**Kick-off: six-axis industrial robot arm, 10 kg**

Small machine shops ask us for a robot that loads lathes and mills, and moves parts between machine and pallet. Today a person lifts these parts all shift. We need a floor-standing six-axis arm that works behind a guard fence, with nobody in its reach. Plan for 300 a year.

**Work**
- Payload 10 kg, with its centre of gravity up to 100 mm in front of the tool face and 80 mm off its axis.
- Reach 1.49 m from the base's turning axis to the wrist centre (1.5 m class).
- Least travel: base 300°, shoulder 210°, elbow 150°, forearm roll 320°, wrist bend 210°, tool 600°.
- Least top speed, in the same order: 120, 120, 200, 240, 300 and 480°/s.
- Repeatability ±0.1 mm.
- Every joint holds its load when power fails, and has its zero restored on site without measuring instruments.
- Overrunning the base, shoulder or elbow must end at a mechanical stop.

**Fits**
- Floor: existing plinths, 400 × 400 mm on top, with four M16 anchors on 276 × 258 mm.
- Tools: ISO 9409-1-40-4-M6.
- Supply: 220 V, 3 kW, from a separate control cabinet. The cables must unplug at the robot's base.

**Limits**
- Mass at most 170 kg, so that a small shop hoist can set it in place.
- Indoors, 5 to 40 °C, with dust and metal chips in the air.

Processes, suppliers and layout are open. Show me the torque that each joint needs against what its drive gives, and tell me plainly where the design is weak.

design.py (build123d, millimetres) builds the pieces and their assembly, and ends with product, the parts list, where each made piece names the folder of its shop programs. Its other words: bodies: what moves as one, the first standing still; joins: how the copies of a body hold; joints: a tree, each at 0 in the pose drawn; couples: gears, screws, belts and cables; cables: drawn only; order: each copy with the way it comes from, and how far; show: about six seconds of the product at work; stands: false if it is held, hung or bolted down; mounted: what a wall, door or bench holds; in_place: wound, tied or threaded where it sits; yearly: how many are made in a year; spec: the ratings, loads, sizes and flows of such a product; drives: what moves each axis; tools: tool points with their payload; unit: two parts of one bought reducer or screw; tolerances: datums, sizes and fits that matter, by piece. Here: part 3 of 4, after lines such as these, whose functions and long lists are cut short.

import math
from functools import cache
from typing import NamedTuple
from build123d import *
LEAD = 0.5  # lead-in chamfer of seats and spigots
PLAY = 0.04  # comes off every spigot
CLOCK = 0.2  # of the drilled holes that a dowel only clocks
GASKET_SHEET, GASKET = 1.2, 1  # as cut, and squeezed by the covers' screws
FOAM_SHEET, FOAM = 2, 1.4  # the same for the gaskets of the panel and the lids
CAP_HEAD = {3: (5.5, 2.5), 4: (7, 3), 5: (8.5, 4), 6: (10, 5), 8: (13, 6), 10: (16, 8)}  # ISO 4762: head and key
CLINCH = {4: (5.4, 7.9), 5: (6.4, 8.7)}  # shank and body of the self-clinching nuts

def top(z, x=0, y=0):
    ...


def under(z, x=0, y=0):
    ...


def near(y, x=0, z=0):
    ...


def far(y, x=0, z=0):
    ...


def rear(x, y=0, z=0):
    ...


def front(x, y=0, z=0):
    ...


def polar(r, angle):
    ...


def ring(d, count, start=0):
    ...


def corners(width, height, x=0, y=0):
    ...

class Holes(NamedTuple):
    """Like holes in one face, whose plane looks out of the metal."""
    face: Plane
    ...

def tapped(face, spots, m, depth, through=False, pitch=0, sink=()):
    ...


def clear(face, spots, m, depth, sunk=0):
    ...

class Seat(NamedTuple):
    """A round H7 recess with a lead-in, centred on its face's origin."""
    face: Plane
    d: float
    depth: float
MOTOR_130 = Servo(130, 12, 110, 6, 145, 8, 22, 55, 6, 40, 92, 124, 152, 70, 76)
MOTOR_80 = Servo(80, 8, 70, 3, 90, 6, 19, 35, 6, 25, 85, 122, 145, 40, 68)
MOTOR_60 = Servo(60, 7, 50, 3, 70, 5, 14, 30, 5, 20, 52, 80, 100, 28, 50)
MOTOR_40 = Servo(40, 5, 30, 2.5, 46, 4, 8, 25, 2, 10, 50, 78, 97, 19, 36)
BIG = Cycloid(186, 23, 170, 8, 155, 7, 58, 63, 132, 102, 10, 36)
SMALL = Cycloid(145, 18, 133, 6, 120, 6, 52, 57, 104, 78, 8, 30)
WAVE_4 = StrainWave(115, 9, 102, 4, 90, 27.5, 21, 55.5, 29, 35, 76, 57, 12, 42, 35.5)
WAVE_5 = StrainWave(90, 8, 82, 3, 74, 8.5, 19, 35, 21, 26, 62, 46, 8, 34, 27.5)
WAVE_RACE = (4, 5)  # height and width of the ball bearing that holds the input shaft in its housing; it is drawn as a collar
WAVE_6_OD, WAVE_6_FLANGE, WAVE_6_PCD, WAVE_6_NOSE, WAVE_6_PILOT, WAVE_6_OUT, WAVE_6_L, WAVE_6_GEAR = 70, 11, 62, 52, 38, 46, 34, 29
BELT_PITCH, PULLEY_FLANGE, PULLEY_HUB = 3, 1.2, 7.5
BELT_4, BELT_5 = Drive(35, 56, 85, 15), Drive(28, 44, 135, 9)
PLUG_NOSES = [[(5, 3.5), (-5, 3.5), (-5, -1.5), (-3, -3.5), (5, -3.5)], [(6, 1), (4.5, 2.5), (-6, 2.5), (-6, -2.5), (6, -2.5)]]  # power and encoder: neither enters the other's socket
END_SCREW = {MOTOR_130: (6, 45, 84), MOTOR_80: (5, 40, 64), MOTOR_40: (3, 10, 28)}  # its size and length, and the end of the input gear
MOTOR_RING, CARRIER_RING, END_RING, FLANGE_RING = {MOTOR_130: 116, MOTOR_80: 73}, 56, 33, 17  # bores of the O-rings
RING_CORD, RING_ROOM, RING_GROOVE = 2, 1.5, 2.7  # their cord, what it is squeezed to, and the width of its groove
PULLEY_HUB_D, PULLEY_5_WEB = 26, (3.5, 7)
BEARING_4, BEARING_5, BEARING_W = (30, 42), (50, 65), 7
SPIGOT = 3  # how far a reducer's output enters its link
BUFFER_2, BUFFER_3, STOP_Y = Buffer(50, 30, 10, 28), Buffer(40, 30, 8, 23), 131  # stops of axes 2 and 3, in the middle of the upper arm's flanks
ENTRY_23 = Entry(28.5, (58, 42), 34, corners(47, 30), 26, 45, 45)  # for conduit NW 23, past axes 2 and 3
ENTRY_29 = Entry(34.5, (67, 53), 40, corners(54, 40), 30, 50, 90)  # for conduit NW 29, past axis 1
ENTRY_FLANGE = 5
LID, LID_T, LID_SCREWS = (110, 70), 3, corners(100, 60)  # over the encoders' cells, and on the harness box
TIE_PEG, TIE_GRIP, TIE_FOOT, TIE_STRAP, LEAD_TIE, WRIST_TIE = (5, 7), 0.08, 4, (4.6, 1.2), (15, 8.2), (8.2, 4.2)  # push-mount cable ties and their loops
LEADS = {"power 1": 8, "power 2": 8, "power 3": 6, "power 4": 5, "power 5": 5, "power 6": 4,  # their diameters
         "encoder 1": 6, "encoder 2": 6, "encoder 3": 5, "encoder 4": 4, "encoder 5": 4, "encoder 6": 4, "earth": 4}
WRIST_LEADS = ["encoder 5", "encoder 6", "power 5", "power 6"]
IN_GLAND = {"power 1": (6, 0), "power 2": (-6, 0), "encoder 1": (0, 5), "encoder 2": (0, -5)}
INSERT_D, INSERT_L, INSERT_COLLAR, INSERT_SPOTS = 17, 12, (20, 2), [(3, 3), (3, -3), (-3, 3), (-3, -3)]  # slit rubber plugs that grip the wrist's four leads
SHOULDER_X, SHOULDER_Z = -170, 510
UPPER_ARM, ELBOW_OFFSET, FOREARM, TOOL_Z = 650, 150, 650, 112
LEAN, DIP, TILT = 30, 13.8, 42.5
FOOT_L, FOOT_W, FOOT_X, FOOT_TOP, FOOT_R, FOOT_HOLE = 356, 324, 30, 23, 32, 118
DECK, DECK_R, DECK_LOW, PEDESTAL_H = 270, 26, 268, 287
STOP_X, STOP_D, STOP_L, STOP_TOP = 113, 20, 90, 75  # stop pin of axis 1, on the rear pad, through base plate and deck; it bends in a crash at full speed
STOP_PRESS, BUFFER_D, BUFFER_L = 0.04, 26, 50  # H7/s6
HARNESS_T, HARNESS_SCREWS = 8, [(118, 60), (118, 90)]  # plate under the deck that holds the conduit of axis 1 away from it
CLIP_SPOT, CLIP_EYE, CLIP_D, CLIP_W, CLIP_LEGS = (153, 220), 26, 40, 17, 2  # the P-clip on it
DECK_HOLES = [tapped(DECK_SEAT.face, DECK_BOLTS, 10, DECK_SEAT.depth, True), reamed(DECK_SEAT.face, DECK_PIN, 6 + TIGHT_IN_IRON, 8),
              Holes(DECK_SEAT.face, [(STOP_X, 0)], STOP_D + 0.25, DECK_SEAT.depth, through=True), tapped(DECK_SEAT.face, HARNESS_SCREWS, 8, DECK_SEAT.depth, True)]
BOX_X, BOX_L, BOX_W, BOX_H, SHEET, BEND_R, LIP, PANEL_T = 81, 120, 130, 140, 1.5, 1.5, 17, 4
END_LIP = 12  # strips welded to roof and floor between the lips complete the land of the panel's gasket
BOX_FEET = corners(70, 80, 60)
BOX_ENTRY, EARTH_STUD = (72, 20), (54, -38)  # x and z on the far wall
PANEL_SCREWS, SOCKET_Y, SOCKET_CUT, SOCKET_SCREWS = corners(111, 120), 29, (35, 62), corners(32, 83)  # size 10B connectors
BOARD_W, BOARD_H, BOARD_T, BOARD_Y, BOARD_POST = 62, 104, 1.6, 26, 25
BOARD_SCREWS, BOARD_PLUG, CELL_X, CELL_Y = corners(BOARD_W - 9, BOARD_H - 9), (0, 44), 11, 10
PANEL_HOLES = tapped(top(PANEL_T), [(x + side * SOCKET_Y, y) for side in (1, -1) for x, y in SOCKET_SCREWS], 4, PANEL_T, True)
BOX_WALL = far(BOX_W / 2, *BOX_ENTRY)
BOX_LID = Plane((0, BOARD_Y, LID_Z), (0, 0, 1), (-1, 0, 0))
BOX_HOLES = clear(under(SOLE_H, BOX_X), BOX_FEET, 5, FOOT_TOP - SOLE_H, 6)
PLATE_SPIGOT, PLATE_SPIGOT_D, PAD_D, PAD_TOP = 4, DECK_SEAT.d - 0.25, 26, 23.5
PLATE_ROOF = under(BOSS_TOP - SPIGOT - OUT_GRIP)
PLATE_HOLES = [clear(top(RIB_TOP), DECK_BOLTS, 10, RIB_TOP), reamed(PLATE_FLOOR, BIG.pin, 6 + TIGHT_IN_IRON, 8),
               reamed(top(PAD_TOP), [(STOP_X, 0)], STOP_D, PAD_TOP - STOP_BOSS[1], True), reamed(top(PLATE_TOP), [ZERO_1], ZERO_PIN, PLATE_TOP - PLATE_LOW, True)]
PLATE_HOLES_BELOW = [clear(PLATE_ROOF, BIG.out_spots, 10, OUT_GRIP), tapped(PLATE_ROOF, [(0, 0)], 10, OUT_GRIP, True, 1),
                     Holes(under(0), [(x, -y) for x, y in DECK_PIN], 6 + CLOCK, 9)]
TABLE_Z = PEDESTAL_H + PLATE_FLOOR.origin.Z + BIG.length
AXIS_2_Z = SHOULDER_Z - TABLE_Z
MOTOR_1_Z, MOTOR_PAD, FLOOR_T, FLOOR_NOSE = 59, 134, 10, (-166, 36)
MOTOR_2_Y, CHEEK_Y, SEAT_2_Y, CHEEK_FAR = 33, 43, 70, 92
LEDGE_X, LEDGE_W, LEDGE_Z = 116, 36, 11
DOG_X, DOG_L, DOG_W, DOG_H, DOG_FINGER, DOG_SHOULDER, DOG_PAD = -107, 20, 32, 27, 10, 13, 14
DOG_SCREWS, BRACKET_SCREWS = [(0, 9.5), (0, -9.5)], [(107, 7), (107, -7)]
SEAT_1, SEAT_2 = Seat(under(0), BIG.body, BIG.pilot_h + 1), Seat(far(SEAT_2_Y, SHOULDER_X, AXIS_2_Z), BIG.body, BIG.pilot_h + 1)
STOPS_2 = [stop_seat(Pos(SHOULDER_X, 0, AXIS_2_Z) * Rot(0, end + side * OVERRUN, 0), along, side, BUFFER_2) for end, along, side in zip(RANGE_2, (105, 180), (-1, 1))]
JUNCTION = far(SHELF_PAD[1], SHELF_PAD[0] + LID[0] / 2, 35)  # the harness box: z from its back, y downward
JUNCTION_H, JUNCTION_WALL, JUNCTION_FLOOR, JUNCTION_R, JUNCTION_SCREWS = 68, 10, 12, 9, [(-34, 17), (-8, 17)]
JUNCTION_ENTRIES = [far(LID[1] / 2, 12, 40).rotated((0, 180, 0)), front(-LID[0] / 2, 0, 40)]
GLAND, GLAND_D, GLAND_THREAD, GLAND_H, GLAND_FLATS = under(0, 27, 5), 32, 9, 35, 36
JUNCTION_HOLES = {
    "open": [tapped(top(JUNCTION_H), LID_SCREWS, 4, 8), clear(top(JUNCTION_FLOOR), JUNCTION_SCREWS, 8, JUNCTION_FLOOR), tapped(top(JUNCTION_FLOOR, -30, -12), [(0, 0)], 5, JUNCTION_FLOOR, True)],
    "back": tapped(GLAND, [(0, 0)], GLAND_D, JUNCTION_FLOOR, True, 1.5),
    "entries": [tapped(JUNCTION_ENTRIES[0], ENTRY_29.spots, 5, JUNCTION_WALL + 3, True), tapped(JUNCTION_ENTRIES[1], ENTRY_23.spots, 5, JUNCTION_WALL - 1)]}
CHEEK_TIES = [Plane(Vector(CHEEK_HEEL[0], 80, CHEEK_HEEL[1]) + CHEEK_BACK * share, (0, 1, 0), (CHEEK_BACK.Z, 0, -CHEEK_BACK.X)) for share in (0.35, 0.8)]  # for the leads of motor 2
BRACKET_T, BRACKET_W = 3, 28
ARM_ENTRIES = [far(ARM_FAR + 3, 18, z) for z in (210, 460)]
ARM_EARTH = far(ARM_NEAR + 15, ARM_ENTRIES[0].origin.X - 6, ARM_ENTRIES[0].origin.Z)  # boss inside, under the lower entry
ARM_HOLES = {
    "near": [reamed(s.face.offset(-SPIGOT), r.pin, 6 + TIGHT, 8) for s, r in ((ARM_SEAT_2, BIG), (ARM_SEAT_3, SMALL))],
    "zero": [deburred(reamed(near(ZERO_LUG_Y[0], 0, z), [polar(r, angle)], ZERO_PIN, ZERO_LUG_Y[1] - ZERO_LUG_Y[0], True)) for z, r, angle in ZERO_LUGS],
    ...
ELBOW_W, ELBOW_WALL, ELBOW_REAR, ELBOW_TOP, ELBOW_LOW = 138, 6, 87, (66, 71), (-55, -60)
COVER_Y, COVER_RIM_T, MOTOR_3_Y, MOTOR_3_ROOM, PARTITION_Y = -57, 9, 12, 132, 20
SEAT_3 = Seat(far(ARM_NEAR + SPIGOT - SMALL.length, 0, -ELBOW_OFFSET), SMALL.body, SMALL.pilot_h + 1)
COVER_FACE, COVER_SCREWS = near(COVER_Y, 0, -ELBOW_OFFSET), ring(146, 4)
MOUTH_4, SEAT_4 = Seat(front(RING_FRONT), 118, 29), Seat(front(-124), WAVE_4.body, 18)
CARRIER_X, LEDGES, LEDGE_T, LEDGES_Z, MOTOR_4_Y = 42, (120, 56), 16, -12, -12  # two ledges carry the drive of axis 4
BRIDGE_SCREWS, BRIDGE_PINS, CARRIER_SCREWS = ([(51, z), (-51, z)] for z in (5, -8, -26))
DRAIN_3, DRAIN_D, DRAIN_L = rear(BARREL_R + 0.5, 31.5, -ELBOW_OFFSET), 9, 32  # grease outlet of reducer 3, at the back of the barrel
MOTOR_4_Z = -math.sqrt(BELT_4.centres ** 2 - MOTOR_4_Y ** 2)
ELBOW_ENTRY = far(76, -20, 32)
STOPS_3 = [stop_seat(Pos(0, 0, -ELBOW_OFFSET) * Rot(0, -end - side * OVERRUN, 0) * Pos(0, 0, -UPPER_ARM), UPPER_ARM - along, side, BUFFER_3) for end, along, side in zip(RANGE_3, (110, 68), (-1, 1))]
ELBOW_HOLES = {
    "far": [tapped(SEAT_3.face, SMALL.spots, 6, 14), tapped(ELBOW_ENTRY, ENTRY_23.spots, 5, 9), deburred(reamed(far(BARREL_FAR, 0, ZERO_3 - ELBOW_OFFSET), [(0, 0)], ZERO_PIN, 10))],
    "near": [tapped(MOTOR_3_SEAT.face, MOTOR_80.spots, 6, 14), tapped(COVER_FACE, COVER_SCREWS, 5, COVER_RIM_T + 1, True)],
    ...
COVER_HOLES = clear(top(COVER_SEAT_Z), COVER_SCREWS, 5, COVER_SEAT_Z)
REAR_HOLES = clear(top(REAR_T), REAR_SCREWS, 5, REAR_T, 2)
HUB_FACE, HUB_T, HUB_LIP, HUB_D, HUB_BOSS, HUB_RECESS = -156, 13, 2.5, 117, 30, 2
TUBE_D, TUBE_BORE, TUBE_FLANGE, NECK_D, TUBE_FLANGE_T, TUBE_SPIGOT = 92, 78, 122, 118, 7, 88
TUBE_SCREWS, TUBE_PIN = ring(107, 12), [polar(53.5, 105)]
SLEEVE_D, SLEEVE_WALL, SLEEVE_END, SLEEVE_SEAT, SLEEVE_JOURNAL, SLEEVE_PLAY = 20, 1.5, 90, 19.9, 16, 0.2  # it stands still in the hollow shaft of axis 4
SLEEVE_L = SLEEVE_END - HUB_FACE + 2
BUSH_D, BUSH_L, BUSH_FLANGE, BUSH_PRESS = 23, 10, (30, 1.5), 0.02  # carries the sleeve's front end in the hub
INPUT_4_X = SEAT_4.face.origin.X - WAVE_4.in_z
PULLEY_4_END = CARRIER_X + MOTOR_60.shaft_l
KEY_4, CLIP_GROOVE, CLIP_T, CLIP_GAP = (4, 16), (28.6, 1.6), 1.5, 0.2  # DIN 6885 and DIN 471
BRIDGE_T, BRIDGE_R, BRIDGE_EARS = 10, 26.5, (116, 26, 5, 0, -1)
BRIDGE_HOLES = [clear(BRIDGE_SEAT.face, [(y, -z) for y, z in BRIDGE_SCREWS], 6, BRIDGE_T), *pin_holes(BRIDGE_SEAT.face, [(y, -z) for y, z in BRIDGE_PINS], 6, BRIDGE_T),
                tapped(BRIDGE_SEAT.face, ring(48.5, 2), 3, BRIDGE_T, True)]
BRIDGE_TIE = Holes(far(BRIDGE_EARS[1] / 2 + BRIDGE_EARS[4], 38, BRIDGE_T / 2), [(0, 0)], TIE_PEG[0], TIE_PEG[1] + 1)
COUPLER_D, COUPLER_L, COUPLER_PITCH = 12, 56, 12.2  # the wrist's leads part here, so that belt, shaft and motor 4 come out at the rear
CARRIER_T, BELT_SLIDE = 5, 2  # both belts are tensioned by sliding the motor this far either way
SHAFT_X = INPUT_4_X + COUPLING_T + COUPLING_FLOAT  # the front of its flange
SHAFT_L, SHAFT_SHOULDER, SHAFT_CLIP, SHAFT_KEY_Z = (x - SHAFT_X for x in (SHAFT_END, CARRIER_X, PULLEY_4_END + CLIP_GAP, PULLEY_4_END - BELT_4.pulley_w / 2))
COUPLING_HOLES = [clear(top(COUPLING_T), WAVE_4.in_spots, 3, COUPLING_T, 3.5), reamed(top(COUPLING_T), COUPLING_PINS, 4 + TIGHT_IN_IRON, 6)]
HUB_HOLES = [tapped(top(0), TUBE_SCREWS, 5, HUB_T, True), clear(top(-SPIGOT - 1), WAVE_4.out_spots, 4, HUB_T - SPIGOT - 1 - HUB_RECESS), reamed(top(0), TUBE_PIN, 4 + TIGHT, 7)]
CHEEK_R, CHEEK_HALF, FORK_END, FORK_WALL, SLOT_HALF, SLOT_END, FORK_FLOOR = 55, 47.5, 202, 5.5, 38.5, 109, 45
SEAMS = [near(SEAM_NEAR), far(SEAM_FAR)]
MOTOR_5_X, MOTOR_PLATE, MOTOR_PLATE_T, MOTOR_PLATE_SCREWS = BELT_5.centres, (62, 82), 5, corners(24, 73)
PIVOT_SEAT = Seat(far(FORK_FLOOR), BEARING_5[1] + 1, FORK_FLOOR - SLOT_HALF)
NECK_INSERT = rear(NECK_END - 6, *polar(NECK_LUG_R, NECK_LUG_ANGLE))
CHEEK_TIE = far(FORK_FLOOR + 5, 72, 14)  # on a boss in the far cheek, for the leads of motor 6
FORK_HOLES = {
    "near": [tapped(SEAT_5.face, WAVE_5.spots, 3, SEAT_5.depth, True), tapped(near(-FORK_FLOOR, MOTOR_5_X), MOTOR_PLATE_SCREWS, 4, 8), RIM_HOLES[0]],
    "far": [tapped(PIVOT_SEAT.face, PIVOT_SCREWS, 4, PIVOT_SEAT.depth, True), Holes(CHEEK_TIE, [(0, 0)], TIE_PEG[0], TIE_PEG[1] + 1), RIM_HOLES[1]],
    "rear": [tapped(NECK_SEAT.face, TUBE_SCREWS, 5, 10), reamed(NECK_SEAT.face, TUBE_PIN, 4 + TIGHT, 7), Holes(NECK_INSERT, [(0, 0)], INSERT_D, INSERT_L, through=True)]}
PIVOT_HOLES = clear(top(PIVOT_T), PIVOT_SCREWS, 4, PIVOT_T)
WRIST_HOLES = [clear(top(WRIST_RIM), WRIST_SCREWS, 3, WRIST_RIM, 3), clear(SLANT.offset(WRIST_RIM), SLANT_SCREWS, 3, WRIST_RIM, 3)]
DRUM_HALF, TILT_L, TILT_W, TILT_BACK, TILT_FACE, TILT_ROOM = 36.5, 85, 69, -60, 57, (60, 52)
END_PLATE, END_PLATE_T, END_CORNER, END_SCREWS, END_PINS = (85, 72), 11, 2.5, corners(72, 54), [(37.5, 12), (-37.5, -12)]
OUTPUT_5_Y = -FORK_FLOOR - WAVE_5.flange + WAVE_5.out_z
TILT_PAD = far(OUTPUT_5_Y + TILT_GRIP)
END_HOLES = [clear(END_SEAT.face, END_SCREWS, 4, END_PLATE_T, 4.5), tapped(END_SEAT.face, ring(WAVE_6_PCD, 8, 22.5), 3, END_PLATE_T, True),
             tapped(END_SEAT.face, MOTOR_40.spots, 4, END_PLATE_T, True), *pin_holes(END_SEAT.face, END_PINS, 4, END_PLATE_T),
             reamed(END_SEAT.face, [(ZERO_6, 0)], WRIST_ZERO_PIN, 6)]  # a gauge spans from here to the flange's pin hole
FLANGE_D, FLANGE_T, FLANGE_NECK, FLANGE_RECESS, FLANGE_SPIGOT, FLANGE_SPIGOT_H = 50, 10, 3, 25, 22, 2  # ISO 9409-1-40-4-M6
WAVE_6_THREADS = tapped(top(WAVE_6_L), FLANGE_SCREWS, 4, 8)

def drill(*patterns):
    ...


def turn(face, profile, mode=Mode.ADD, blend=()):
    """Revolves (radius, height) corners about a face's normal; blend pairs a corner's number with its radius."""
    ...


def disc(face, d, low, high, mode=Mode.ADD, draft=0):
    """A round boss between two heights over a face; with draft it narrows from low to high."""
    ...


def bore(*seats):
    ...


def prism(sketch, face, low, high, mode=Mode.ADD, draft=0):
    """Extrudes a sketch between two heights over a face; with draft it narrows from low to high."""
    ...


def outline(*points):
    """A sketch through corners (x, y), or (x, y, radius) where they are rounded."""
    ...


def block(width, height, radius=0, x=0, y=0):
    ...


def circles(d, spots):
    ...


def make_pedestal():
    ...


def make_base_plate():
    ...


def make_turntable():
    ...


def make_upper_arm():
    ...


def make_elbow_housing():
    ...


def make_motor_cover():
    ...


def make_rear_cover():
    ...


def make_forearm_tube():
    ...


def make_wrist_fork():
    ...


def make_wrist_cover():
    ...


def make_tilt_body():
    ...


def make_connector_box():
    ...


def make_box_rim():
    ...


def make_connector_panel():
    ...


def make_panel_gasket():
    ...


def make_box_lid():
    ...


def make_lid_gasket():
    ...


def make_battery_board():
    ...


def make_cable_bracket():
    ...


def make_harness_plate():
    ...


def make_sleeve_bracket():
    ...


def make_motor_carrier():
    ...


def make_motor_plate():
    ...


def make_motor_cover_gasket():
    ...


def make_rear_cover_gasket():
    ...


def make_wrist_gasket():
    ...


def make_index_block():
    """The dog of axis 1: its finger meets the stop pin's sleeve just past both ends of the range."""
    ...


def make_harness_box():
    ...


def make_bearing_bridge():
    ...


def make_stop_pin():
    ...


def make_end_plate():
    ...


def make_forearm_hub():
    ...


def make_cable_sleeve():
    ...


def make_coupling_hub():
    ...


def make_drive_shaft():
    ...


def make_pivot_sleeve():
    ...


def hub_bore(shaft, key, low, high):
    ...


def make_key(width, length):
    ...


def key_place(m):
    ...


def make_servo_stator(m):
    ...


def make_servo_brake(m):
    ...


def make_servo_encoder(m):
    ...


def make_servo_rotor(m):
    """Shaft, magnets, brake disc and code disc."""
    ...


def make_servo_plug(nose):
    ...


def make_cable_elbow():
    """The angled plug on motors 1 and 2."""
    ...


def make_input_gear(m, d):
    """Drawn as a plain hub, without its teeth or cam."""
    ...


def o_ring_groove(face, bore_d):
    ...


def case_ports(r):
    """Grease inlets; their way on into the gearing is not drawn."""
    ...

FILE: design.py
def make_cycloid_case(r):
    body, inner = (r.body - PLAY) / 2, r.carrier / 2 + 0.45
    with BuildPart() as case:
        turn(Plane.XY, [(inner - 4, -r.pilot_h), (body - LEAD, -r.pilot_h), (body, LEAD - r.pilot_h), (body, -4.7), (r.body / 2 - 1.5, -4.7), (r.body / 2 - 1.5, -2), (body, -2), (body, 0),
                        (r.od / 2 - 0.7, 0), (r.od / 2, 0.7), (r.od / 2, r.flange), (body, r.flange), (body, r.case_end - 1), (body - 1, r.case_end),
                        (body - 2.5, r.case_end), (body - 2.5, r.case_end - 8), (inner, r.case_end - 8), (inner, 0), (inner - 4, 0)])
        drill(clear(top(r.flange), r.spots, r.screw, r.flange), *case_ports(r), *[Holes(front(-r.od / 2, 0, 4.5), [(0, 0)], 6, 4)] * (r is BIG))
    return case.part


def make_cycloid_seal(r):
    inner, outer, low = r.carrier / 2, (r.body - PLAY) / 2 - 2.5, r.case_end - 8
    with BuildPart() as seal:
        turn(Plane.XY, [(outer, low), (outer, r.case_end), (inner + 0.6, r.case_end), (inner, low + 3), (inner + 1.5, low + 2), (inner + 2, r.case_end - 2), (outer - 1.5, r.case_end - 2), (outer - 1.5, low)])
    return seal.part


def carrier_threads(r):
    return tapped(top(r.length), r.out_spots, r.out_screw, 2 * r.out_screw)


def make_cycloid_carrier(r):
    out = (r.carrier - PLAY) / 2
    with BuildPart() as carrier:
        turn(Plane.XY, [(r.gear / 2 + 1.5, 2 - r.pilot_h), (out - 4, 2 - r.pilot_h), (out - 4, 0.4), (out, 0.4), (out, r.length - LEAD), (out - LEAD, r.length), (r.gear / 2 + 1.5, r.length)])
        o_ring_groove(top(r.length), CARRIER_RING)
        drill(carrier_threads(r), Holes(top(r.length), r.pin, 6 + CLOCK, 9))
    return carrier.part


def make_wave_housing(w):
    body = (w.body - PLAY) / 2
    with BuildPart() as housing:
        turn(Plane.XY, [(w.shaft / 2 + 0.45, -w.depth), (body - 0.8, -w.depth), (body, 0.8 - w.depth), (body, 0), (w.od / 2, 0), (w.od / 2, w.flange), (body, w.flange),
                        (body, w.flange + 5.2), (body - 0.8, w.flange + 6), (w.out_d / 2 + 0.45, w.flange + 6), (w.out_d / 2 + 0.45, 2), (w.shaft / 2 + 0.45, 2)])
        disc(Plane.XY, w.shaft + 2 * WAVE_RACE[0] + 0.9, 1.7 - w.depth, 2.3 - w.depth + WAVE_RACE[1], Mode.SUBTRACT)
        drill(clear(top(w.flange), w.spots, w.screw, w.flange))
    return housing.part


def output_threads(w):
    return tapped(top(w.out_z), w.out_spots, 4, 8)


def make_wave_output(w):
    out = (w.out_d - PLAY) / 2
    with BuildPart() as output:
        turn(Plane.XY, [(w.shaft / 2 + 0.45, 2.3), (out, 2.3), (out, w.out_z - LEAD), (out - LEAD, w.out_z), (w.shaft / 2 + 0.45, w.out_z)])
        drill(output_threads(w))
    return output.part


def input_threads(w):
    return tapped(under(w.in_z), w.in_spots, 3, 5, True)


def make_wave_input(w):
    end, r, race, low = (w.in_d - PLAY) / 2, w.shaft / 2, w.shaft / 2 + WAVE_RACE[0], 2 - w.depth
    with BuildPart() as shaft:
        turn(Plane.XY, [(w.bore / 2, w.in_z), (end - LEAD, w.in_z), (end, w.in_z + LEAD), (end, -w.depth - 0.4), (r, -w.depth - 0.4),
                        (r, low), (race, low), (race, low + WAVE_RACE[1]), (r, low + WAVE_RACE[1]), (r, w.out_z - 0.5), (w.bore / 2, w.out_z - 0.5)])
        drill(input_threads(w)._replace(through=False, kind="drilled"))
    return shaft.part


def make_wave_6_housing():
    pilot, out = (WAVE_6_PILOT - PLAY) / 2, WAVE_6_OUT / 2 + 0.45
    with BuildPart() as housing:
        turn(Plane.XY, [(16, -SPIGOT), (pilot - LEAD, -SPIGOT), (pilot, LEAD - SPIGOT), (pilot, 0), (WAVE_6_OD / 2, 0), (WAVE_6_OD / 2, WAVE_6_FLANGE - 0.6), (WAVE_6_OD / 2 - 0.6, WAVE_6_FLANGE),
                        (WAVE_6_NOSE / 2, WAVE_6_FLANGE), (WAVE_6_NOSE / 2, WAVE_6_L - 1.5), (WAVE_6_NOSE / 2 - 0.5, WAVE_6_L - 1), (out, WAVE_6_L - 1), (out, 3), (16, 3)])
        prism(circles(5, ring(WAVE_6_NOSE + 1, 8)), top(WAVE_6_L - 1), -2.5, 0, Mode.SUBTRACT)  # seats of the screws that close its bearing
        prism(circles(2.4, ring(WAVE_6_NOSE - 1, 8)), top(WAVE_6_L - 1), -3, -0.5)
        drill(clear(top(WAVE_6_FLANGE), END_HOLES[1].spots, 3, WAVE_6_FLANGE))
    return housing.part


def make_wave_6_output():
    with BuildPart() as output:
        turn(Plane.XY, [(WAVE_6_GEAR / 2 + 1, 3.4), (WAVE_6_OUT / 2, 3.4), (WAVE_6_OUT / 2, WAVE_6_L), (4, WAVE_6_L), (4, 21), (WAVE_6_GEAR / 2 + 1, 21)])
        bore(Seat(top(WAVE_6_L), FLANGE_SPIGOT, FLANGE_SPIGOT_H + RING_ROOM))
        drill(WAVE_6_THREADS)
    return output.part


def pulley_body(teeth, drive):
    """Teeth from z = 0 downward; only the small pulley has flanges, so that the belt slips on over the large one."""
    tip, pitch = teeth * BELT_PITCH / math.tau - 0.381, 360 / teeth
    points = [polar(r, pitch * (k + f)) for k in range(teeth) for r, f in ((tip, -0.38), (tip - 1.28, -0.17), (tip - 1.28, 0.17), (tip, 0.38))]
    prism(outline(*points), Plane.XY, -drive.pulley_w, 0)
    if teeth == drive.small:
        for low in (-drive.pulley_w, -PULLEY_FLANGE):
            disc(Plane.XY, 2 * tip + 4, low, low + PULLEY_FLANGE)


def set_screw_thread(drive):
    return tapped(front(-PULLEY_HUB_D / 2, 0, -drive.pulley_w - PULLEY_HUB / 2), [(0, 0)], 4, (PULLEY_HUB_D - MOTOR_60.shaft) / 2, True)


def make_motor_pulley(drive):
    with BuildPart() as pulley:
        pulley_body(drive.small, drive)
        disc(Plane.XY, PULLEY_HUB_D, -drive.pulley_w - PULLEY_HUB, -drive.pulley_w)
        hub_bore(MOTOR_60.shaft, MOTOR_60.key, -40, 0)
        drill(set_screw_thread(drive))
    return pulley.part


def make_axis_4_pulley():
    with BuildPart() as pulley:
        pulley_body(BELT_4.large, BELT_4)
        disc(Plane.XY, BEARING_4[0] + 3, CARRIER_X + BEARING_W - PULLEY_4_END, -1)
        hub_bore(BEARING_4[0], KEY_4[0], -40, 0)
    return pulley.part


def make_axis_5_pulley():
    with BuildPart() as pulley:
        pulley_body(BELT_5.large, BELT_5)
        disc(Plane.XY, WAVE_5.in_d, -20, -PULLEY_5_WEB[1], Mode.SUBTRACT)
        disc(Plane.XY, WAVE_5.in_d, -PULLEY_5_WEB[0], 0, Mode.SUBTRACT)
        disc(Plane.XY, WAVE_5.bore, -20, 0, Mode.SUBTRACT)
        drill(clear(top(-PULLEY_5_WEB[0]), WAVE_5.in_spots, 3, 4))
    return pulley.part


def make_belt(drive):
    """The large pulley lies at the origin and the small one on x; the teeth are not drawn."""
    radii = [n * BELT_PITCH / math.tau for n in (drive.large, drive.small)]
    angle = math.degrees(math.acos((radii[0] - radii[1]) / drive.centres))
    with BuildPart() as belt:
        for lift, mode in ((1.2, Mode.ADD), (-0.381, Mode.SUBTRACT)):
            a, b = Vector(polar(radii[0] + lift, angle)), Vector(drive.centres, 0) + Vector(polar(radii[1] + lift, angle))
            with BuildSketch():
                with BuildLine():
                    ThreePointArc(a, (-radii[0] - lift, 0), (a.X, -a.Y))
                    Line((a.X, -a.Y), (b.X, -b.Y))
                    ThreePointArc((b.X, -b.Y), (drive.centres + radii[1] + lift, 0), b)
                    Line(b, a)
                make_face()
            extrude(amount=drive.width / 2, both=True, mode=mode)
    return belt.part


def make_bearing_ring(size, outer):
    """The row of balls is drawn as a ridge on the inner ring."""
    mid, edge, side = sum(size) / 4, size[outer] / 2, 1 if outer else -1
    half = [(mid + 1.5 + side * 0.02, 2.5 - side * 0.02), (mid + side * 0.2, 2.5 - side * 0.02), (mid + side * 0.2, 0.6), (mid + side * 1.6, 0.6), (mid + side * 1.6, 0), (edge - side * 0.3, 0), (edge, 0.3)]
    with BuildPart() as race:
        turn(Plane.XY, half + [(r, BEARING_W - z) for r, z in half[::-1]])
    return race.part


def make_connector(power):
    """Heavy-duty bulkhead connector, size 10B, with its two levers standing open: pins for power, sockets for the encoders. Only some contacts are drawn."""
    cheek = [(21, 12, 4), (32, 8, 5), (44, 14), (51, 27, 5), (48, 38, 6), (33, 46, 6), (19, 46, 2), (19, 38, 2), (29, 38, 3), (29, 29, 3), (21, 22)]
    with BuildPart() as connector:
        prism(block(43, 93, 5), Plane.XY, 0, 4)
        prism(block(43, 73, 6), Plane.XY, 4, 24)
        prism(block(36, 66, 3), Plane.XY, 16, 24, Mode.SUBTRACT)
        prism(block(34, 57, 2), Plane.XY, -12, 22)
        if power:
            prism(block(31, 54, 1), Plane.XY, 10, 22, Mode.SUBTRACT)
            prism(circles(4, [(x, y) for x in (-9, 0, 9) for y in (12, 21)]), Plane.XY, 10, 21)
            prism(circles(1.6, [(x, y) for x in (-9, 0, 9) for y in range(-22, 4, 8)]), Plane.XY, 10, 19)
        else:
            prism(circles(3, [(x, y) for x in (-7, 7) for y in range(-20, 21, 8)]), Plane.XY, 14, 22, Mode.SUBTRACT)
        for side in (1, -1):
            for low in (-23.5, 21.4):
                prism(outline(*[(side * y, z, *r) for y, z, *r in cheek]), rear(0), low, low + 2.1)
            prism(outline((side * 48.5, 27), (side * 50.4, 27.5), (side * 47.8, 37), (side * 45.9, 36.5)), rear(0), -23, 23)
            prism(outline((side * 47.5, 35.5), (side * 48, 33.5), (side * 64, 36), (side * 63.7, 38)), rear(0), -14, 14)
        drill(clear(top(4), SOCKET_SCREWS, 4, 4))
    return connector.part


def make_harness_elbow(entry):
    """It has no contacts: the leads pass uncut. Its passage, and the slit insert that grips them, are not drawn."""
    r, crown, nut = entry.hole / 2 + 1.5, entry.rise + entry.hole / 2 + 1.5, entry.reach - 12
    with BuildPart() as elbow:
        prism(block(*entry.pad, 6), Plane.XY, 0, ENTRY_FLANGE)
        turn(Plane.XY, [(0, ENTRY_FLANGE), (r, ENTRY_FLANGE), (r, crown), (0, crown)], blend=[(2, r - 1.5)])
        turn(entry.knee, [(0, 0), (r - 2, 0), (r - 2, nut), (r, nut), (r, entry.reach), (0, entry.reach)])
        drill(clear(top(ENTRY_FLANGE), entry.spots, 5, ENTRY_FLANGE))
    return elbow.part


def make_cable_gland():
    """Body, dome nut and insert are drawn as one solid."""
    r = GLAND_FLATS / 2
    with BuildPart() as gland:
        turn(Plane.XY, [(0, -GLAND_THREAD), (GLAND_D / 2, -GLAND_THREAD), (GLAND_D / 2, 0), (r - 1, 0), (r - 1, GLAND_H), (0, GLAND_H)], blend=[(4, 6)])
        hexagon(GLAND_FLATS, 0, 8)
        hexagon(GLAND_FLATS, 13, 26)
        drill(*[Holes(top(GLAND_H), [spot], LEADS[name], GLAND_H + GLAND_THREAD, through=True) for name, spot in IN_GLAND.items()])
    return gland.part


def make_cable_insert():
    """It is drawn as it is sold; the bore squeezes it on to the leads."""
    r, (collar, height) = INSERT_D / 2 + 0.4, INSERT_COLLAR
    with BuildPart() as insert:
        turn(Plane.XY, [(0, -INSERT_L), (r - 1, -INSERT_L), (r, 1 - INSERT_L), (r, 0), (collar / 2, 0), (collar / 2, height), (0, height)])
        drill(*[Holes(top(height), [spot], LEADS[name], height + INSERT_L, through=True) for name, spot in zip(WRIST_LEADS, INSERT_SPOTS)])
    return insert.part


def make_tie(width, height):
    """Drawn closed round leads that run along y; the barbs of its foot are drawn as a plain peg."""
    (wide, strap), radius = TIE_STRAP, min(height, COUPLER_D) / 2 - 0.05
    with BuildPart() as tie:
        disc(Plane.XY, TIE_PEG[0] + TIE_GRIP, -TIE_PEG[1], 0)  # its ribs are not drawn
        disc(Plane.XY, 2 * TIE_PEG[0], 0, TIE_FOOT)
        prism(block(width + 2 * strap, height + 2 * strap, radius + strap, 0, TIE_FOOT + height / 2), near(0), -wide / 2, wide / 2)
        prism(block(width, height, radius, 0, TIE_FOOT + height / 2), near(0), -wide, wide, Mode.SUBTRACT)
    return tie.part


def make_coupler(rings):
    """Plug and socket are drawn mated, as one solid, simplified; the rings on it tell its key."""
    r, end = COUPLER_D / 2, COUPLER_L / 2
    with BuildPart() as coupler:
        turn(Plane.XY, [(0, -end), (r - 2, -end), (r, 5 - end), (r, end - 5), (r - 2, end), (0, end)])
        for k in range(rings):
            turn(top(-10 - 3 * k), [(r - 0.5, 0), (r, 0), (r, 1), (r - 0.5, 1)], Mode.SUBTRACT)
    return coupler.part


def make_conduit_clip():
    """The conduit runs along y. Band and liner are drawn as one solid."""
    with BuildPart() as clip:
        disc(near(0, 0, CLIP_D / 2), CLIP_D, -CLIP_W / 2, CLIP_W / 2)
        prism(block(CLIP_EYE + 7.5, CLIP_W - 2, 0, -(CLIP_EYE + 7.5) / 2), Plane.XY, 0, CLIP_LEGS)
        disc(near(0, 0, CLIP_D / 2), ENTRY_29.conduit, -CLIP_W, CLIP_W, Mode.SUBTRACT)
        drill(clear(top(CLIP_LEGS), [(-CLIP_EYE, 0)], 6, CLIP_LEGS))
    return clip.part


def make_stud_buffer(buffer):
    """Its steel plate and the polyurethane are drawn as one solid."""
    r, stud = buffer.d / 2, buffer.stud / 2
    with BuildPart() as stop:
        turn(Plane.XY, [(0, -buffer.stud_l), (stud - 1, -buffer.stud_l), (stud, 1 - buffer.stud_l), (stud, 0), (r, 0), (r, buffer.height), (0, buffer.height)], blend=[(5, 3)])
    return stop.part


def make_sleeve_bush():
    inner, outer, (flange, t) = SLEEVE_D / 2, BUSH_D / 2, BUSH_FLANGE
    return make_round((inner, -BUSH_L), (outer - 0.2, -BUSH_L), (outer, 0.6 - BUSH_L), (outer, 0), (flange / 2, 0), (flange / 2, t), (inner + 1, t), (inner, t - 1))


def make_grease_nipple():
    with BuildPart() as nipple:
        turn(Plane.XY, [(0, -5.5), (5, -5.5), (5, 0), (3.5, 0), (3.5, 3), (2.4, 5.5), (2.4, 6.5), (3.25, 8), (2, 10.5), (0, 10.5)])
        hexagon(11, 0, 3)
    return nipple.part


def make_buffer():
    """It is stretched over its pin."""
    inner = STOP_D / 2 - 0.2
    with BuildPart() as buffer:
        turn(Plane.XY, [(inner, 0), (BUFFER_D / 2, 0), (BUFFER_D / 2, BUFFER_L), (inner, BUFFER_L)], blend=[(2, 2)])
    return buffer.part


@cache
def make_screw(m, length):
    head, key = CAP_HEAD[m]
    with BuildPart() as screw:
        turn(Plane.XY, [(0, -length), (0.4 * m, -length), (m / 2, 0.1 * m - length), (m / 2, 0), (head / 2, 0), (head / 2, 0.9 * m), (head / 2 - 0.1 * m, m), (0, m)])
        hexagon(key, 0.45 * m, m, Mode.SUBTRACT)
    return screw.part


def hexagon(flats, low, high, mode=Mode.ADD):
    prism(outline(*ring(flats / polar(1, 30)[0], 6)), Plane.XY, low, high, mode)


def make_set_screw():
    with BuildPart() as screw:
        turn(Plane.XY, [(0, -6), (1.3, -6), (2, -5.3), (2, 0), (0, 0)])
        hexagon(2, -2, 0, Mode.SUBTRACT)
    return screw.part


def make_plug():
    with BuildPart() as plug:
        turn(Plane.XY, [(0, -8), (4.4, -8), (5, -7.4), (5, 0), (0, 0)])
        hexagon(5, -4, 0, Mode.SUBTRACT)
    return plug.part


def make_nut():
    with BuildPart() as nut:
        hexagon(8, 0, 4.7)
        disc(Plane.XY, 5, 0, 4.7, Mode.SUBTRACT)
    return nut.part


def make_round(*profile):
    with BuildPart() as part:
        turn(Plane.XY, profile)
    return part.part


@cache
def make_ring(bore_d, outer_d, height):
    return make_round((bore_d / 2, 0), (outer_d / 2, 0), (outer_d / 2, height), (bore_d / 2, height))


@cache
def make_dowel(d, length):
    return make_round((0, 0), (0.4 * d, 0), (d / 2, 0.1 * d), (d / 2, length - 0.1 * d), (0.4 * d, length), (0, length))


def make_clinch_nut(m):
    shank, body = CLINCH[m]
    return make_round((m / 2, -0.9), (shank / 2, -0.9), (shank / 2, 0), (body / 2, 0), (body / 2, 2), (m / 2, 2))


def make_o_ring(bore_d):
    with BuildPart() as o_ring:
        Torus((bore_d + RING_CORD) / 2, RING_CORD / 2)
    return o_ring.part


def make_circlip():
    with BuildPart() as clip:
        disc(Plane.XY, 35.6, 0, CLIP_T)
        prism(block(6, 14, 2, 17), Plane.XY, 0, CLIP_T)
        disc(Plane.XY, CLIP_GROOVE[0], 0, CLIP_T, Mode.SUBTRACT)
        prism(block(12, 3, 0, 17), Plane.XY, 0, CLIP_T, Mode.SUBTRACT)
    return clip.part


def make_earth_terminal():
    with BuildPart() as terminal:
        disc(Plane.XY, 10, 0, 1)
        prism(block(12, 5, 0, 8), Plane.XY, 0, 1)
        disc(rear(9, 0, 3), 5.6, 0, 9)
        disc(Plane.XY, 5.3, 0, 1, Mode.SUBTRACT)
    return terminal.part


# Where the links stand

WORLD = Location()
BOX = Pos(BOX_X, 0, FOOT_TOP + BOX_H / 2)
PANEL = BOX * rear(BOX_L + FOAM).location
BOARD = BOX * front(BOARD_POST + BOARD_T, BOARD_Y).location
PLATE = Pos(0, 0, PEDESTAL_H)
TABLE = Pos(0, 0, TABLE_Z)
HARNESS = TABLE * JUNCTION.location
CLIP = Pos(*CLIP_SPOT, DECK_LOW)
ARM = Pos(SHOULDER_X, 0, SHOULDER_Z) * Rot(0, LEAN, 0)
ELBOW = ARM * Pos(0, 0, UPPER_ARM) * Rot(0, -LEAN - DIP, 0) * Pos(0, 0, ELBOW_OFFSET)
WRIST = ELBOW * Pos(-FOREARM, 0, 0)
HAND = WRIST * Rot(0, -90 - TILT, 0)
HUB = ELBOW * front(HUB_FACE).location
END = HAND * Pos(0, 0, TILT_FACE)
CARRIER = ELBOW * rear(CARRIER_X).location
COUPLING, SHAFT, SLEEVE = (ELBOW * rear(x).location for x in (INPUT_4_X, SHAFT_X, SLEEVE_END - SLEEVE_L))
MOTOR_COVER = ELBOW * COVER_FACE.location
REAR_COVER = ELBOW * rear(ELBOW_REAR).location
TOOL = HAND * Pos(0, 0, TOOL_Z)

# Each motor's flange, with z along its shaft; each reducer's case and output side, with z toward its output
MOTOR = {1: TABLE * under(MOTOR_1_Z).location, 2: TABLE * far(MOTOR_2_Y, SHOULDER_X, AXIS_2_Z).location * Rot(0, 0, -90),
         3: ELBOW * far(MOTOR_3_Y, 0, -ELBOW_OFFSET).location * Rot(0, 0, 180), 4: CARRIER * Pos(MOTOR_4_Y, MOTOR_4_Z),
         5: WRIST * near(-FORK_FLOOR, MOTOR_5_X).location, 6: END}
SERVO = {1: MOTOR_130, 2: MOTOR_130, 3: MOTOR_80, 4: MOTOR_60, 5: MOTOR_60, 6: MOTOR_40}
CASE = {1: TABLE * SEAT_1.face.location * Rot(0, 0, 180), 2: TABLE * SEAT_2.face.location, 3: ELBOW * SEAT_3.face.location, 4: ELBOW * SEAT_4.face.location,
        5: WRIST * far(OUTPUT_5_Y - WAVE_5.out_z).location, 6: END * Pos(0, 0, END_PLATE_T)}
OUTPUT = {1: TABLE * SEAT_1.face.location, 2: ARM * far(SEAT_2_Y).location, 3: ARM * far(SEAT_3.face.origin.Y, 0, UPPER_ARM).location, 4: CASE[4],
          5: HAND * far(OUTPUT_5_Y - WAVE_5.out_z).location, 6: CASE[6]}
PULLEY_4, PULLEY_5 = ELBOW * rear(PULLEY_4_END).location, WRIST * near(-FORK_FLOOR - MOTOR_60.shaft_l).location
ENTRIES = {  # where each conduit begins and ends: the body, the elbow, and its place
    "box": ("base", ENTRY_29, BOX * BOX_WALL.location * Rot(0, 0, 180)), "axis 1": ("turntable", ENTRY_29, HARNESS * JUNCTION_ENTRIES[0].location),
    "axis 2": ("turntable", ENTRY_23, HARNESS * JUNCTION_ENTRIES[1].location), "shoulder": ("upper arm", ENTRY_23, ARM * ARM_ENTRIES[0].location),
    "axis 3": ("upper arm", ENTRY_23, ARM * ARM_ENTRIES[1].location * Rot(0, 0, 180)), "elbow": ("elbow", ENTRY_23, ELBOW * ELBOW_ENTRY.location)}
LIDS = [BOX * BOX_LID.location, HARNESS * Pos(0, 0, JUNCTION_H)]
BONDS = [HARNESS * JUNCTION_HOLES["open"][2].face.location, ARM * ARM_EARTH.location]  # earth terminals of turntable and upper arm
TERMINALS = [BOX * near(BOX_W / 2 - SHEET, *EARTH_STUD).location, *BONDS]
WRIST_TIE_PLACE = WRIST * CHEEK_TIE.location * Rot(0, 0, 90)
INSERTS = [SLEEVE * Pos(0, 0, SLEEVE_L), WRIST * NECK_INSERT.location]
COUPLER_TIE = CARRIER * BRIDGE_TIE.face.location
COUPLERS = [COUPLER_TIE * near(0, x, z + TIE_FOOT + (COUPLER_PITCH + COUPLER_D) / 2).location for x, z in corners(COUPLER_PITCH, COUPLER_PITCH)]
FLIP = Rot(180, 0, 0)


def angle_of(spot):
    return math.degrees(math.atan2(spot[1], spot[0]))


def on(place, spots, piece, z=0):
    return [place * Pos(x, y, z) * piece for x, y in spots]


def into(place, holes, piece, z=0):
    """A copy at each hole, z above the face or its counterbore."""
    return on(place * holes.face.location, holes.spots, piece, z - (holes.sink[1] if holes.sink else 0))


if __name__ == "__main__":
    stator, brake, encoder, rotor = ({m: make(m) for m in set(SERVO.values())} for make in (make_servo_stator, make_servo_brake, make_servo_encoder, make_servo_rotor))
    key = {m: make_key(m.key, m.key_l) for m in set(SERVO.values())}
    case, carrier, lip_seal = ({r: make(r) for r in (BIG, SMALL)} for make in (make_cycloid_case, make_cycloid_carrier, make_cycloid_seal))
    harness_elbow, base_elbow, cable_elbow = make_harness_elbow(ENTRY_23), make_harness_elbow(ENTRY_29), make_cable_elbow()
    power_plug, encoder_plug = (make_servo_plug(nose) for nose in PLUG_NOSES)
    box_rim, lid, lid_gasket, nipple, insert, lead_tie = make_box_rim(), make_box_lid(), make_lid_gasket(), make_grease_nipple(), make_cable_insert(), make_tie(*LEAD_TIE)
    shoulder_buffer, elbow_buffer, power_coupler, encoder_coupler = make_stud_buffer(BUFFER_2), make_stud_buffer(BUFFER_3), make_coupler(1), make_coupler(2)
    big_gear, wrist_cover, wrist_gasket = make_input_gear(MOTOR_130, BIG.gear), make_wrist_cover(), make_wrist_gasket()
    clinch_4, clinch_5, nut, plug, set_screw = make_clinch_nut(4), make_clinch_nut(5), make_nut(), make_plug(), make_set_screw()
    earth, earth_terminal = BOX * near(BOX_W / 2, *EARTH_STUD).location, make_earth_terminal()
    washer_10, washer_6, spring_washer, squeezed = make_ring(10.5, 20, 2), make_ring(6.4, 12, 1.6), make_ring(5.3, 10, 0.5), RING_ROOM - RING_CORD / 2
    assembly = Compound(children=[
        make_pedestal(),  # Pedestal-1
        BOX * make_connector_box(),  # Connector box-1
        *[BOX * rear(BOX_L - SHEET, 0, side * (BOX_H - END_LIP - SHEET) / 2).location * box_rim for side in (1, -1)],  # Box rim
        PANEL * make_connector_panel(),  # Connector panel-1
        PANEL * Pos(0, 0, -FOAM) * make_panel_gasket(),  # Panel gasket-1
        PANEL * Pos(-SOCKET_Y, 0, PANEL_T) * make_connector(True),  # Power connector-1
        PANEL * Pos(SOCKET_Y, 0, PANEL_T) * make_connector(False),  # Encoder connector-1
        *into(PANEL, PANEL_HOLES, make_screw(4, 10), 4),  # Connector screw
        *on(PANEL, PANEL_SCREWS, make_screw(4, 10), PANEL_T),  # Panel screw
        *on(BOX * front(BOX_L - SHEET).location, PANEL_SCREWS, clinch_4),  # Clinch nut M4
        *on(LIDS[0] * under(-SHEET).location, LID_SCREWS, clinch_4),  # Clinch nut M4
        *on(BOX * top(SHEET - BOX_H / 2).location, BOX_FEET, clinch_5),  # Clinch nut M5
        *on(BOX * near(BOX_W / 2 - SHEET, *BOX_ENTRY).location, ENTRY_29.spots, clinch_5),  # Clinch nut M5
        *on(BOX * rear(0, BOARD_Y).location, BOARD_SCREWS, make_ring(3, 4.2, BOARD_POST)),  # Board standoff
        BOARD * make_battery_board(),  # Battery board-1
        *on(BOX * rear(BOARD_POST, BOARD_Y).location, BOARD_SCREWS, make_screw(3, 8), BOARD_T),  # Board screw
        *[place * lid_gasket for place in LIDS],  # Lid gasket
        *[place * Pos(0, 0, FOAM) * lid for place in LIDS],  # Box lid
        *[copy for place in LIDS for copy in on(place, LID_SCREWS, make_screw(4, 10), FOAM + LID_T)],  # Lid screw
        earth * make_round((0, 0), (2.5, 0), (2.5, 11.4), (1.9, 12), (0, 12)),  # Earth stud-1
        *[place * earth_terminal for place in TERMINALS],  # Earth terminal
        *[place * Pos(0, 0, 1) * spring_washer for place in TERMINALS],  # Earth spring washer
        earth * Pos(0, 0, SHEET + 1.5) * nut,  # Earth nut-1
        *[place * Pos(0, 0, 1.5) * make_screw(5, 8) for place in BONDS],  # Earth screw
        *into(WORLD, BOX_HOLES, make_screw(5, 20)),  # Box screw
        *[place * base_elbow for _, entry, place in ENTRIES.values() if entry is ENTRY_29],  # Base elbow
        *[place * harness_elbow for _, entry, place in ENTRIES.values() if entry is ENTRY_23],  # Harness elbow
        *[copy for _, entry, place in ENTRIES.values() for copy in on(place, entry.spots, make_screw(5, 12), ENTRY_FLANGE)],  # Harness elbow screw
        Pos(0, 0, DECK_LOW - HARNESS_T) * make_harness_plate(),  # Harness plate-1
        *on(under(DECK_LOW - HARNESS_T).location, [(x, -y) for x, y in HARNESS_SCREWS], make_screw(8, 25)),  # Harness plate screw
        CLIP * make_conduit_clip(),  # Conduit clip-1
        CLIP * Pos(-CLIP_EYE, 0, CLIP_LEGS) * make_screw(6, 10),  # Conduit clip screw-1
        PLATE * make_base_plate(),  # Base plate-1
        PLATE * Pos(STOP_X, 0, STOP_TOP - STOP_L) * make_stop_pin(),  # Stop pin-1
        PLATE * Pos(STOP_X, 0, PAD_TOP) * make_buffer(),  # Buffer-1
        *into(PLATE, PLATE_HOLES[0], washer_10),  # Base washer
        *into(PLATE, PLATE_HOLES[0], make_screw(10, 45), 2),  # Base bolt
        *into(WORLD, DECK_HOLES[1], make_dowel(6, 16), -8),  # Dowel 6
        *into(PLATE, PLATE_HOLES[1], make_dowel(6, 16), -8),  # Dowel 6
        *[copy for holes in ARM_HOLES["near"] for copy in into(ARM, holes, make_dowel(6, 16), -8)],  # Dowel 6
        *on(CARRIER, BRIDGE_PINS, make_dowel(6, 16), -9),  # Dowel 6
        *into(PLATE, PLATE_HOLES_BELOW[0], make_screw(10, 35)),  # Carrier screw M10
        *into(ARM, ARM_HOLES["far"][0], washer_10),  # Carrier washer M10
        *into(ARM, ARM_HOLES["far"][0], make_screw(10, 35), 2),  # Carrier screw M10
        *into(ARM, ARM_HOLES["far"][1], make_ring(8.4, 16, 1.6)),  # Carrier washer M8
        *into(ARM, ARM_HOLES["far"][1], make_screw(8, 30), 1.6),  # Carrier screw M8
        *[place * plug for place in (PLATE * PLATE_ROOF.location, *[ARM * port.face.location for port in ARM_HOLES["ports"]])],  # Grease plug

        TABLE * make_turntable(),  # Turntable-1
        TABLE * Pos(DOG_X, 0, 0) * make_index_block(),  # Index block-1
        *on(TABLE * Pos(DOG_X, 0, DOG_PAD), DOG_SCREWS, make_screw(8, 25)),  # Index block screw
        TABLE * make_cable_bracket(),  # Cable bracket-1
        *on(TABLE, BRACKET_SCREWS, spring_washer, LEDGE_Z + BRACKET_T),  # Bracket spring washer
        *on(TABLE, BRACKET_SCREWS, make_screw(5, 12), LEDGE_Z + BRACKET_T + 0.5),  # Bracket screw
        HARNESS * make_harness_box(),  # Harness box-1
        *on(HARNESS, JUNCTION_SCREWS, make_screw(8, 25), JUNCTION_FLOOR),  # Harness box screw
        HARNESS * GLAND.location * make_cable_gland(),  # Cable gland-1
        *[TABLE * face.location * lead_tie for face in CHEEK_TIES],  # Lead tie
        *[CASE[k] * case[BIG] for k in (1, 2)],  # Large reducer case
        *[OUTPUT[k] * carrier[BIG] for k in (1, 2)],  # Large reducer carrier
        *[CASE[k] * lip_seal[BIG] for k in (1, 2)],  # Large reducer lip seal
        *[MOTOR[k] * big_gear for k in (1, 2)],  # Large reducer input gear
        *[CASE[1] * port.face.location * plug for port in case_ports(BIG)],  # Grease plug
        *[CASE[2] * port.face.location * nipple for port in case_ports(BIG)],  # Grease nipple
        *[CASE[k] * Pos(0, 0, -3.35) * make_o_ring(BIG.body - 3) for k in (1, 2)],  # Large case O-ring
        *[copy for k in (1, 2) for copy in on(CASE[k], BIG.spots, make_screw(8, 35), BIG.flange)],  # Case screw M8
        *[OUTPUT[k] * Pos(0, 0, r.length - squeezed) * make_o_ring(CARRIER_RING) for k, r in ((1, BIG), (2, BIG), (3, SMALL))],  # Carrier O-ring
        *[MOTOR[k] * stator[MOTOR_130] for k in (1, 2)],  # Motor 130 stator
        *[MOTOR[k] * brake[MOTOR_130] for k in (1, 2)],  # Motor 130 brake
        *[MOTOR[k] * encoder[MOTOR_130] for k in (1, 2)],  # Motor 130 encoder
        *[MOTOR[k] * rotor[MOTOR_130] for k in (1, 2)],  # Motor 130 rotor
        *[MOTOR[k] * cable_elbow for k in (1, 2)],  # Motor 130 plug
        *[MOTOR[k] * key_place(MOTOR_130) * key[MOTOR_130] for k in (1, 2)],  # Motor 130 key
        *[MOTOR[k] * Pos(0, 0, -squeezed) * make_o_ring(MOTOR_RING[MOTOR_130]) for k in (1, 2)],  # Motor 130 O-ring

        *[copy for k in (1, 2) for copy in on(MOTOR[k] * FLIP, MOTOR_130.spots, make_screw(8, 25), MOTOR_130.flange)],  # Motor 130 screw
        *[MOTOR[k] * Pos(0, 0, END_SCREW[MOTOR_130][2]) * make_screw(*END_SCREW[MOTOR_130][:2]) for k in (1, 2)],  # Motor 130 end screw
        *[TABLE * seat.location * shoulder_buffer for seat in STOPS_2],  # Shoulder buffer
        ARM * make_upper_arm(),  # Upper arm-1

        ELBOW * make_elbow_housing(),  # Elbow housing-1
        *[ELBOW * seat.location * elbow_buffer for seat in STOPS_3],  # Elbow buffer
        ELBOW * DRAIN_3.offset(-1).location * plug,  # Grease plug
        *into(ELBOW, ELBOW_HOLES["top"][2], set_screw),  # Blanking screw
        CASE[3] * case[SMALL],  # Small reducer case-1
        OUTPUT[3] * carrier[SMALL],  # Small reducer carrier-1
        CASE[3] * lip_seal[SMALL],  # Small reducer lip seal-1
        MOTOR[3] * make_input_gear(MOTOR_80, SMALL.gear),  # Small reducer input gear-1
        CASE[3] * Pos(0, 0, -3.35) * make_o_ring(SMALL.body - 3),  # Small case O-ring-1
        *on(CASE[3], SMALL.spots, make_screw(6, 30), SMALL.flange),  # Case screw M6
        MOTOR[3] * stator[MOTOR_80],  # Motor 80 stator-1
        MOTOR[3] * brake[MOTOR_80],  # Motor 80 brake-1
        MOTOR[3] * encoder[MOTOR_80],  # Motor 80 encoder-1
        MOTOR[3] * rotor[MOTOR_80],  # Motor 80 rotor-1
        MOTOR[3] * MOTOR_80.sockets[0].location * power_plug,  # Motor 80 plug-1
        MOTOR[3] * MOTOR_80.sockets[1].location * encoder_plug,  # Motor 80 encoder plug-1
        MOTOR[3] * key_place(MOTOR_80) * key[MOTOR_80],  # Motor 80 key-1
        MOTOR[3] * Pos(0, 0, -squeezed) * make_o_ring(MOTOR_RING[MOTOR_80]),  # Motor 80 O-ring-1
        *on(MOTOR[3] * FLIP, MOTOR_80.spots, make_screw(6, 20), MOTOR_80.flange),  # Motor 80 screw
        MOTOR[3] * Pos(0, 0, END_SCREW[MOTOR_80][2]) * make_screw(*END_SCREW[MOTOR_80][:2]),  # Motor 80 end screw-1
        MOTOR_COVER * make_motor_cover_gasket(),  # Motor cover gasket-1
        MOTOR_COVER * Pos(0, 0, GASKET) * make_motor_cover(),  # Motor cover-1
        *into(MOTOR_COVER, COVER_HOLES, make_screw(5, 65), GASKET),  # Motor cover screw
        REAR_COVER * make_rear_cover_gasket(),  # Rear cover gasket-1
        REAR_COVER * Pos(0, 0, GASKET) * make_rear_cover(),  # Rear cover-1
        *into(REAR_COVER, REAR_HOLES, make_screw(5, 16), GASKET),  # Rear cover screw
        CARRIER * make_motor_carrier(),  # Motor carrier-1
        *on(CARRIER, CARRIER_SCREWS, washer_6, CARRIER_T),  # Motor carrier washer
        *on(CARRIER, CARRIER_SCREWS, make_screw(6, 20), CARRIER_T + 1.6),  # Motor carrier screw
        CARRIER * make_bearing_bridge(),  # Bearing bridge-1
        *on(CARRIER, BRIDGE_SCREWS, make_screw(6, 25), BRIDGE_T + BRACKET_T),  # Bearing bridge screw
        *into(CARRIER, BRIDGE_HOLES[3], make_ring(3.2, 9, 0.8)),  # Bearing washer
        *into(CARRIER, BRIDGE_HOLES[3], make_screw(3, 8), 0.8),  # Bearing screw
        CARRIER * Pos(0, 0, BRIDGE_T) * make_sleeve_bracket(),  # Sleeve bracket-1
        SLEEVE * make_cable_sleeve(),  # Cable sleeve-1
        *[place * insert for place in INSERTS],  # Cable insert
        COUPLER_TIE * make_tie(*[COUPLER_PITCH + COUPLER_D] * 2),  # Coupler tie-1
        *[place * encoder_coupler for place in COUPLERS[:2]],  # Encoder coupler
        *[place * power_coupler for place in COUPLERS[2:]],  # Power coupler
        *[MOTOR[k] * stator[MOTOR_60] for k in (4, 5)],  # Motor 60 stator
        *[MOTOR[k] * brake[MOTOR_60] for k in (4, 5)],  # Motor 60 brake
        *[MOTOR[k] * encoder[MOTOR_60] for k in (4, 5)],  # Motor 60 encoder
        *[MOTOR[k] * rotor[MOTOR_60] for k in (4, 5)],  # Motor 60 rotor
        *[MOTOR[k] * MOTOR_60.sockets[0].location * power_plug for k in (4, 5)],  # Motor 60 plug
        *[MOTOR[k] * MOTOR_60.sockets[1].location * encoder_plug for k in (4, 5)],  # Motor 60 encoder plug
        *[MOTOR[k] * key_place(MOTOR_60) * key[MOTOR_60] for k in (4, 5)],  # Motor 60 key
        *[copy for k in (4, 5) for copy in on(MOTOR[k] * FLIP, MOTOR_60.spots, make_screw(5, 12), MOTOR_60.flange)],  # Motor 60 screw
        MOTOR[4] * Pos(0, 0, MOTOR_60.shaft_l) * make_motor_pulley(BELT_4),  # Motor 4 pulley-1
        MOTOR[5] * Pos(0, 0, MOTOR_60.shaft_l) * make_motor_pulley(BELT_5),  # Motor 5 pulley-1
        *[MOTOR[k] * Pos(0, 0, MOTOR_60.shaft_l) * set_screw_thread(drive).face.location * set_screw for k, drive in ((4, BELT_4), (5, BELT_5))],  # Pulley set screw
        PULLEY_4 * make_axis_4_pulley(),  # Axis 4 pulley-1
        PULLEY_4 * Pos(0, 0, -BELT_4.pulley_w / 2) * Rot(0, 0, angle_of((MOTOR_4_Y, MOTOR_4_Z))) * make_belt(BELT_4),  # Axis 4 belt-1
        PULLEY_4 * Pos(0, 0, CLIP_GAP) * Rot(0, 0, 90) * make_circlip(),  # Pulley circlip-1
        SHAFT * make_drive_shaft(),  # Drive shaft-1
        SHAFT * Pos(BEARING_4[0] / 2, 0, SHAFT_KEY_Z) * make_key(*KEY_4),  # Drive shaft key-1
        COUPLING * make_coupling_hub(),  # Coupling hub-1
        *into(COUPLING, COUPLING_HOLES[0], make_screw(3, 10)),  # Drive shaft screw
        CARRIER * make_bearing_ring(BEARING_4, True),  # Shaft bearing outer ring-1
        CARRIER * make_bearing_ring(BEARING_4, False),  # Shaft bearing inner ring-1
        CASE[4] * make_wave_housing(WAVE_4),  # Reducer 4 housing-1
        CASE[4] * make_wave_output(WAVE_4),  # Reducer 4 output-1
        CASE[4] * make_wave_input(WAVE_4),  # Reducer 4 wave generator-1
        *on(CASE[4], WAVE_4.spots, make_screw(4, 16), WAVE_4.flange),  # Reducer 4 screw

        HUB * make_forearm_hub(),  # Forearm hub-1
        *into(HUB, HUB_HOLES[1], make_screw(4, 14)),  # Hub screw
        HUB * make_sleeve_bush(),  # Sleeve bush-1
        HUB * make_forearm_tube(),  # Forearm tube-1
        *on(HUB, TUBE_SCREWS, make_screw(5, 16), TUBE_FLANGE_T),  # Tube screw
        *into(WRIST, FORK_HOLES["rear"][0], make_screw(5, 16), TUBE_FLANGE_T),  # Tube screw
        *into(HUB, HUB_HOLES[2], make_dowel(4, 12), -7),  # Dowel 4
        *into(WRIST, FORK_HOLES["rear"][1], make_dowel(4, 12), -7),  # Dowel 4
        *on(END, END_PINS, make_dowel(4, 12), -7),  # Dowel 4
        *into(COUPLING, COUPLING_HOLES[1], make_dowel(4, 12), -6),  # Dowel 4
        WRIST * make_wrist_fork(),  # Wrist fork-1
        WRIST_TIE_PLACE * make_tie(*WRIST_TIE),  # Wrist tie-1
        MOTOR[5] * make_motor_plate(),  # Motor plate-1
        *on(MOTOR[5], MOTOR_PLATE_SCREWS, make_ring(4.3, 9, 0.8), MOTOR_PLATE_T),  # Motor plate washer
        *on(MOTOR[5], MOTOR_PLATE_SCREWS, make_screw(4, 12), MOTOR_PLATE_T + 0.8),  # Motor plate screw
        CASE[5] * make_wave_housing(WAVE_5),  # Reducer 5 housing-1
        OUTPUT[5] * make_wave_output(WAVE_5),  # Reducer 5 output-1
        CASE[5] * make_wave_input(WAVE_5),  # Reducer 5 wave generator-1
        *on(CASE[5] * FLIP, WAVE_5.spots, make_screw(3, 14)),  # Reducer 5 screw
        PULLEY_5 * make_axis_5_pulley(),  # Axis 5 pulley-1
        *on(PULLEY_5, WAVE_5.in_spots, make_screw(3, 8), -PULLEY_5_WEB[0]),  # Axis 5 pulley screw
        PULLEY_5 * Pos(0, 0, -BELT_5.pulley_w / 2) * make_belt(BELT_5),  # Axis 5 belt-1
        WRIST * PIVOT_SEAT.face.location * make_pivot_sleeve(),  # Pivot sleeve-1
        *into(WRIST * PIVOT_SEAT.face.location, PIVOT_HOLES, make_screw(4, 10)),  # Pivot sleeve screw
        WRIST * far(DRUM_HALF - BEARING_W).location * make_bearing_ring(BEARING_5, True),  # Pivot bearing outer ring-1
        WRIST * far(DRUM_HALF - BEARING_W).location * make_bearing_ring(BEARING_5, False),  # Pivot bearing inner ring-1
        *[WRIST * seam.location * wrist_gasket for seam in SEAMS],  # Wrist gasket
        *[WRIST * seam.location * wrist_cover for seam in SEAMS],  # Wrist cover
        *[copy for seam in SEAMS for holes in WRIST_HOLES for copy in into(WRIST * seam.location, holes, make_screw(3, 10))],  # Wrist cover screw

        HAND * make_tilt_body(),  # Tilt body-1
        *on(HAND * TILT_PAD.location, WAVE_5.out_spots, make_screw(4, 16)),  # Tilt body screw
        END * make_end_plate(),  # End plate-1
        *into(END, END_HOLES[0], make_screw(4, 16)),  # End plate screw
        MOTOR[6] * stator[MOTOR_40],  # Motor 40 stator-1
        MOTOR[6] * brake[MOTOR_40],  # Motor 40 brake-1
        MOTOR[6] * encoder[MOTOR_40],  # Motor 40 encoder-1
        MOTOR[6] * rotor[MOTOR_40],  # Motor 40 rotor-1
        MOTOR[6] * MOTOR_40.sockets[0].location * power_plug,  # Motor 40 plug-1
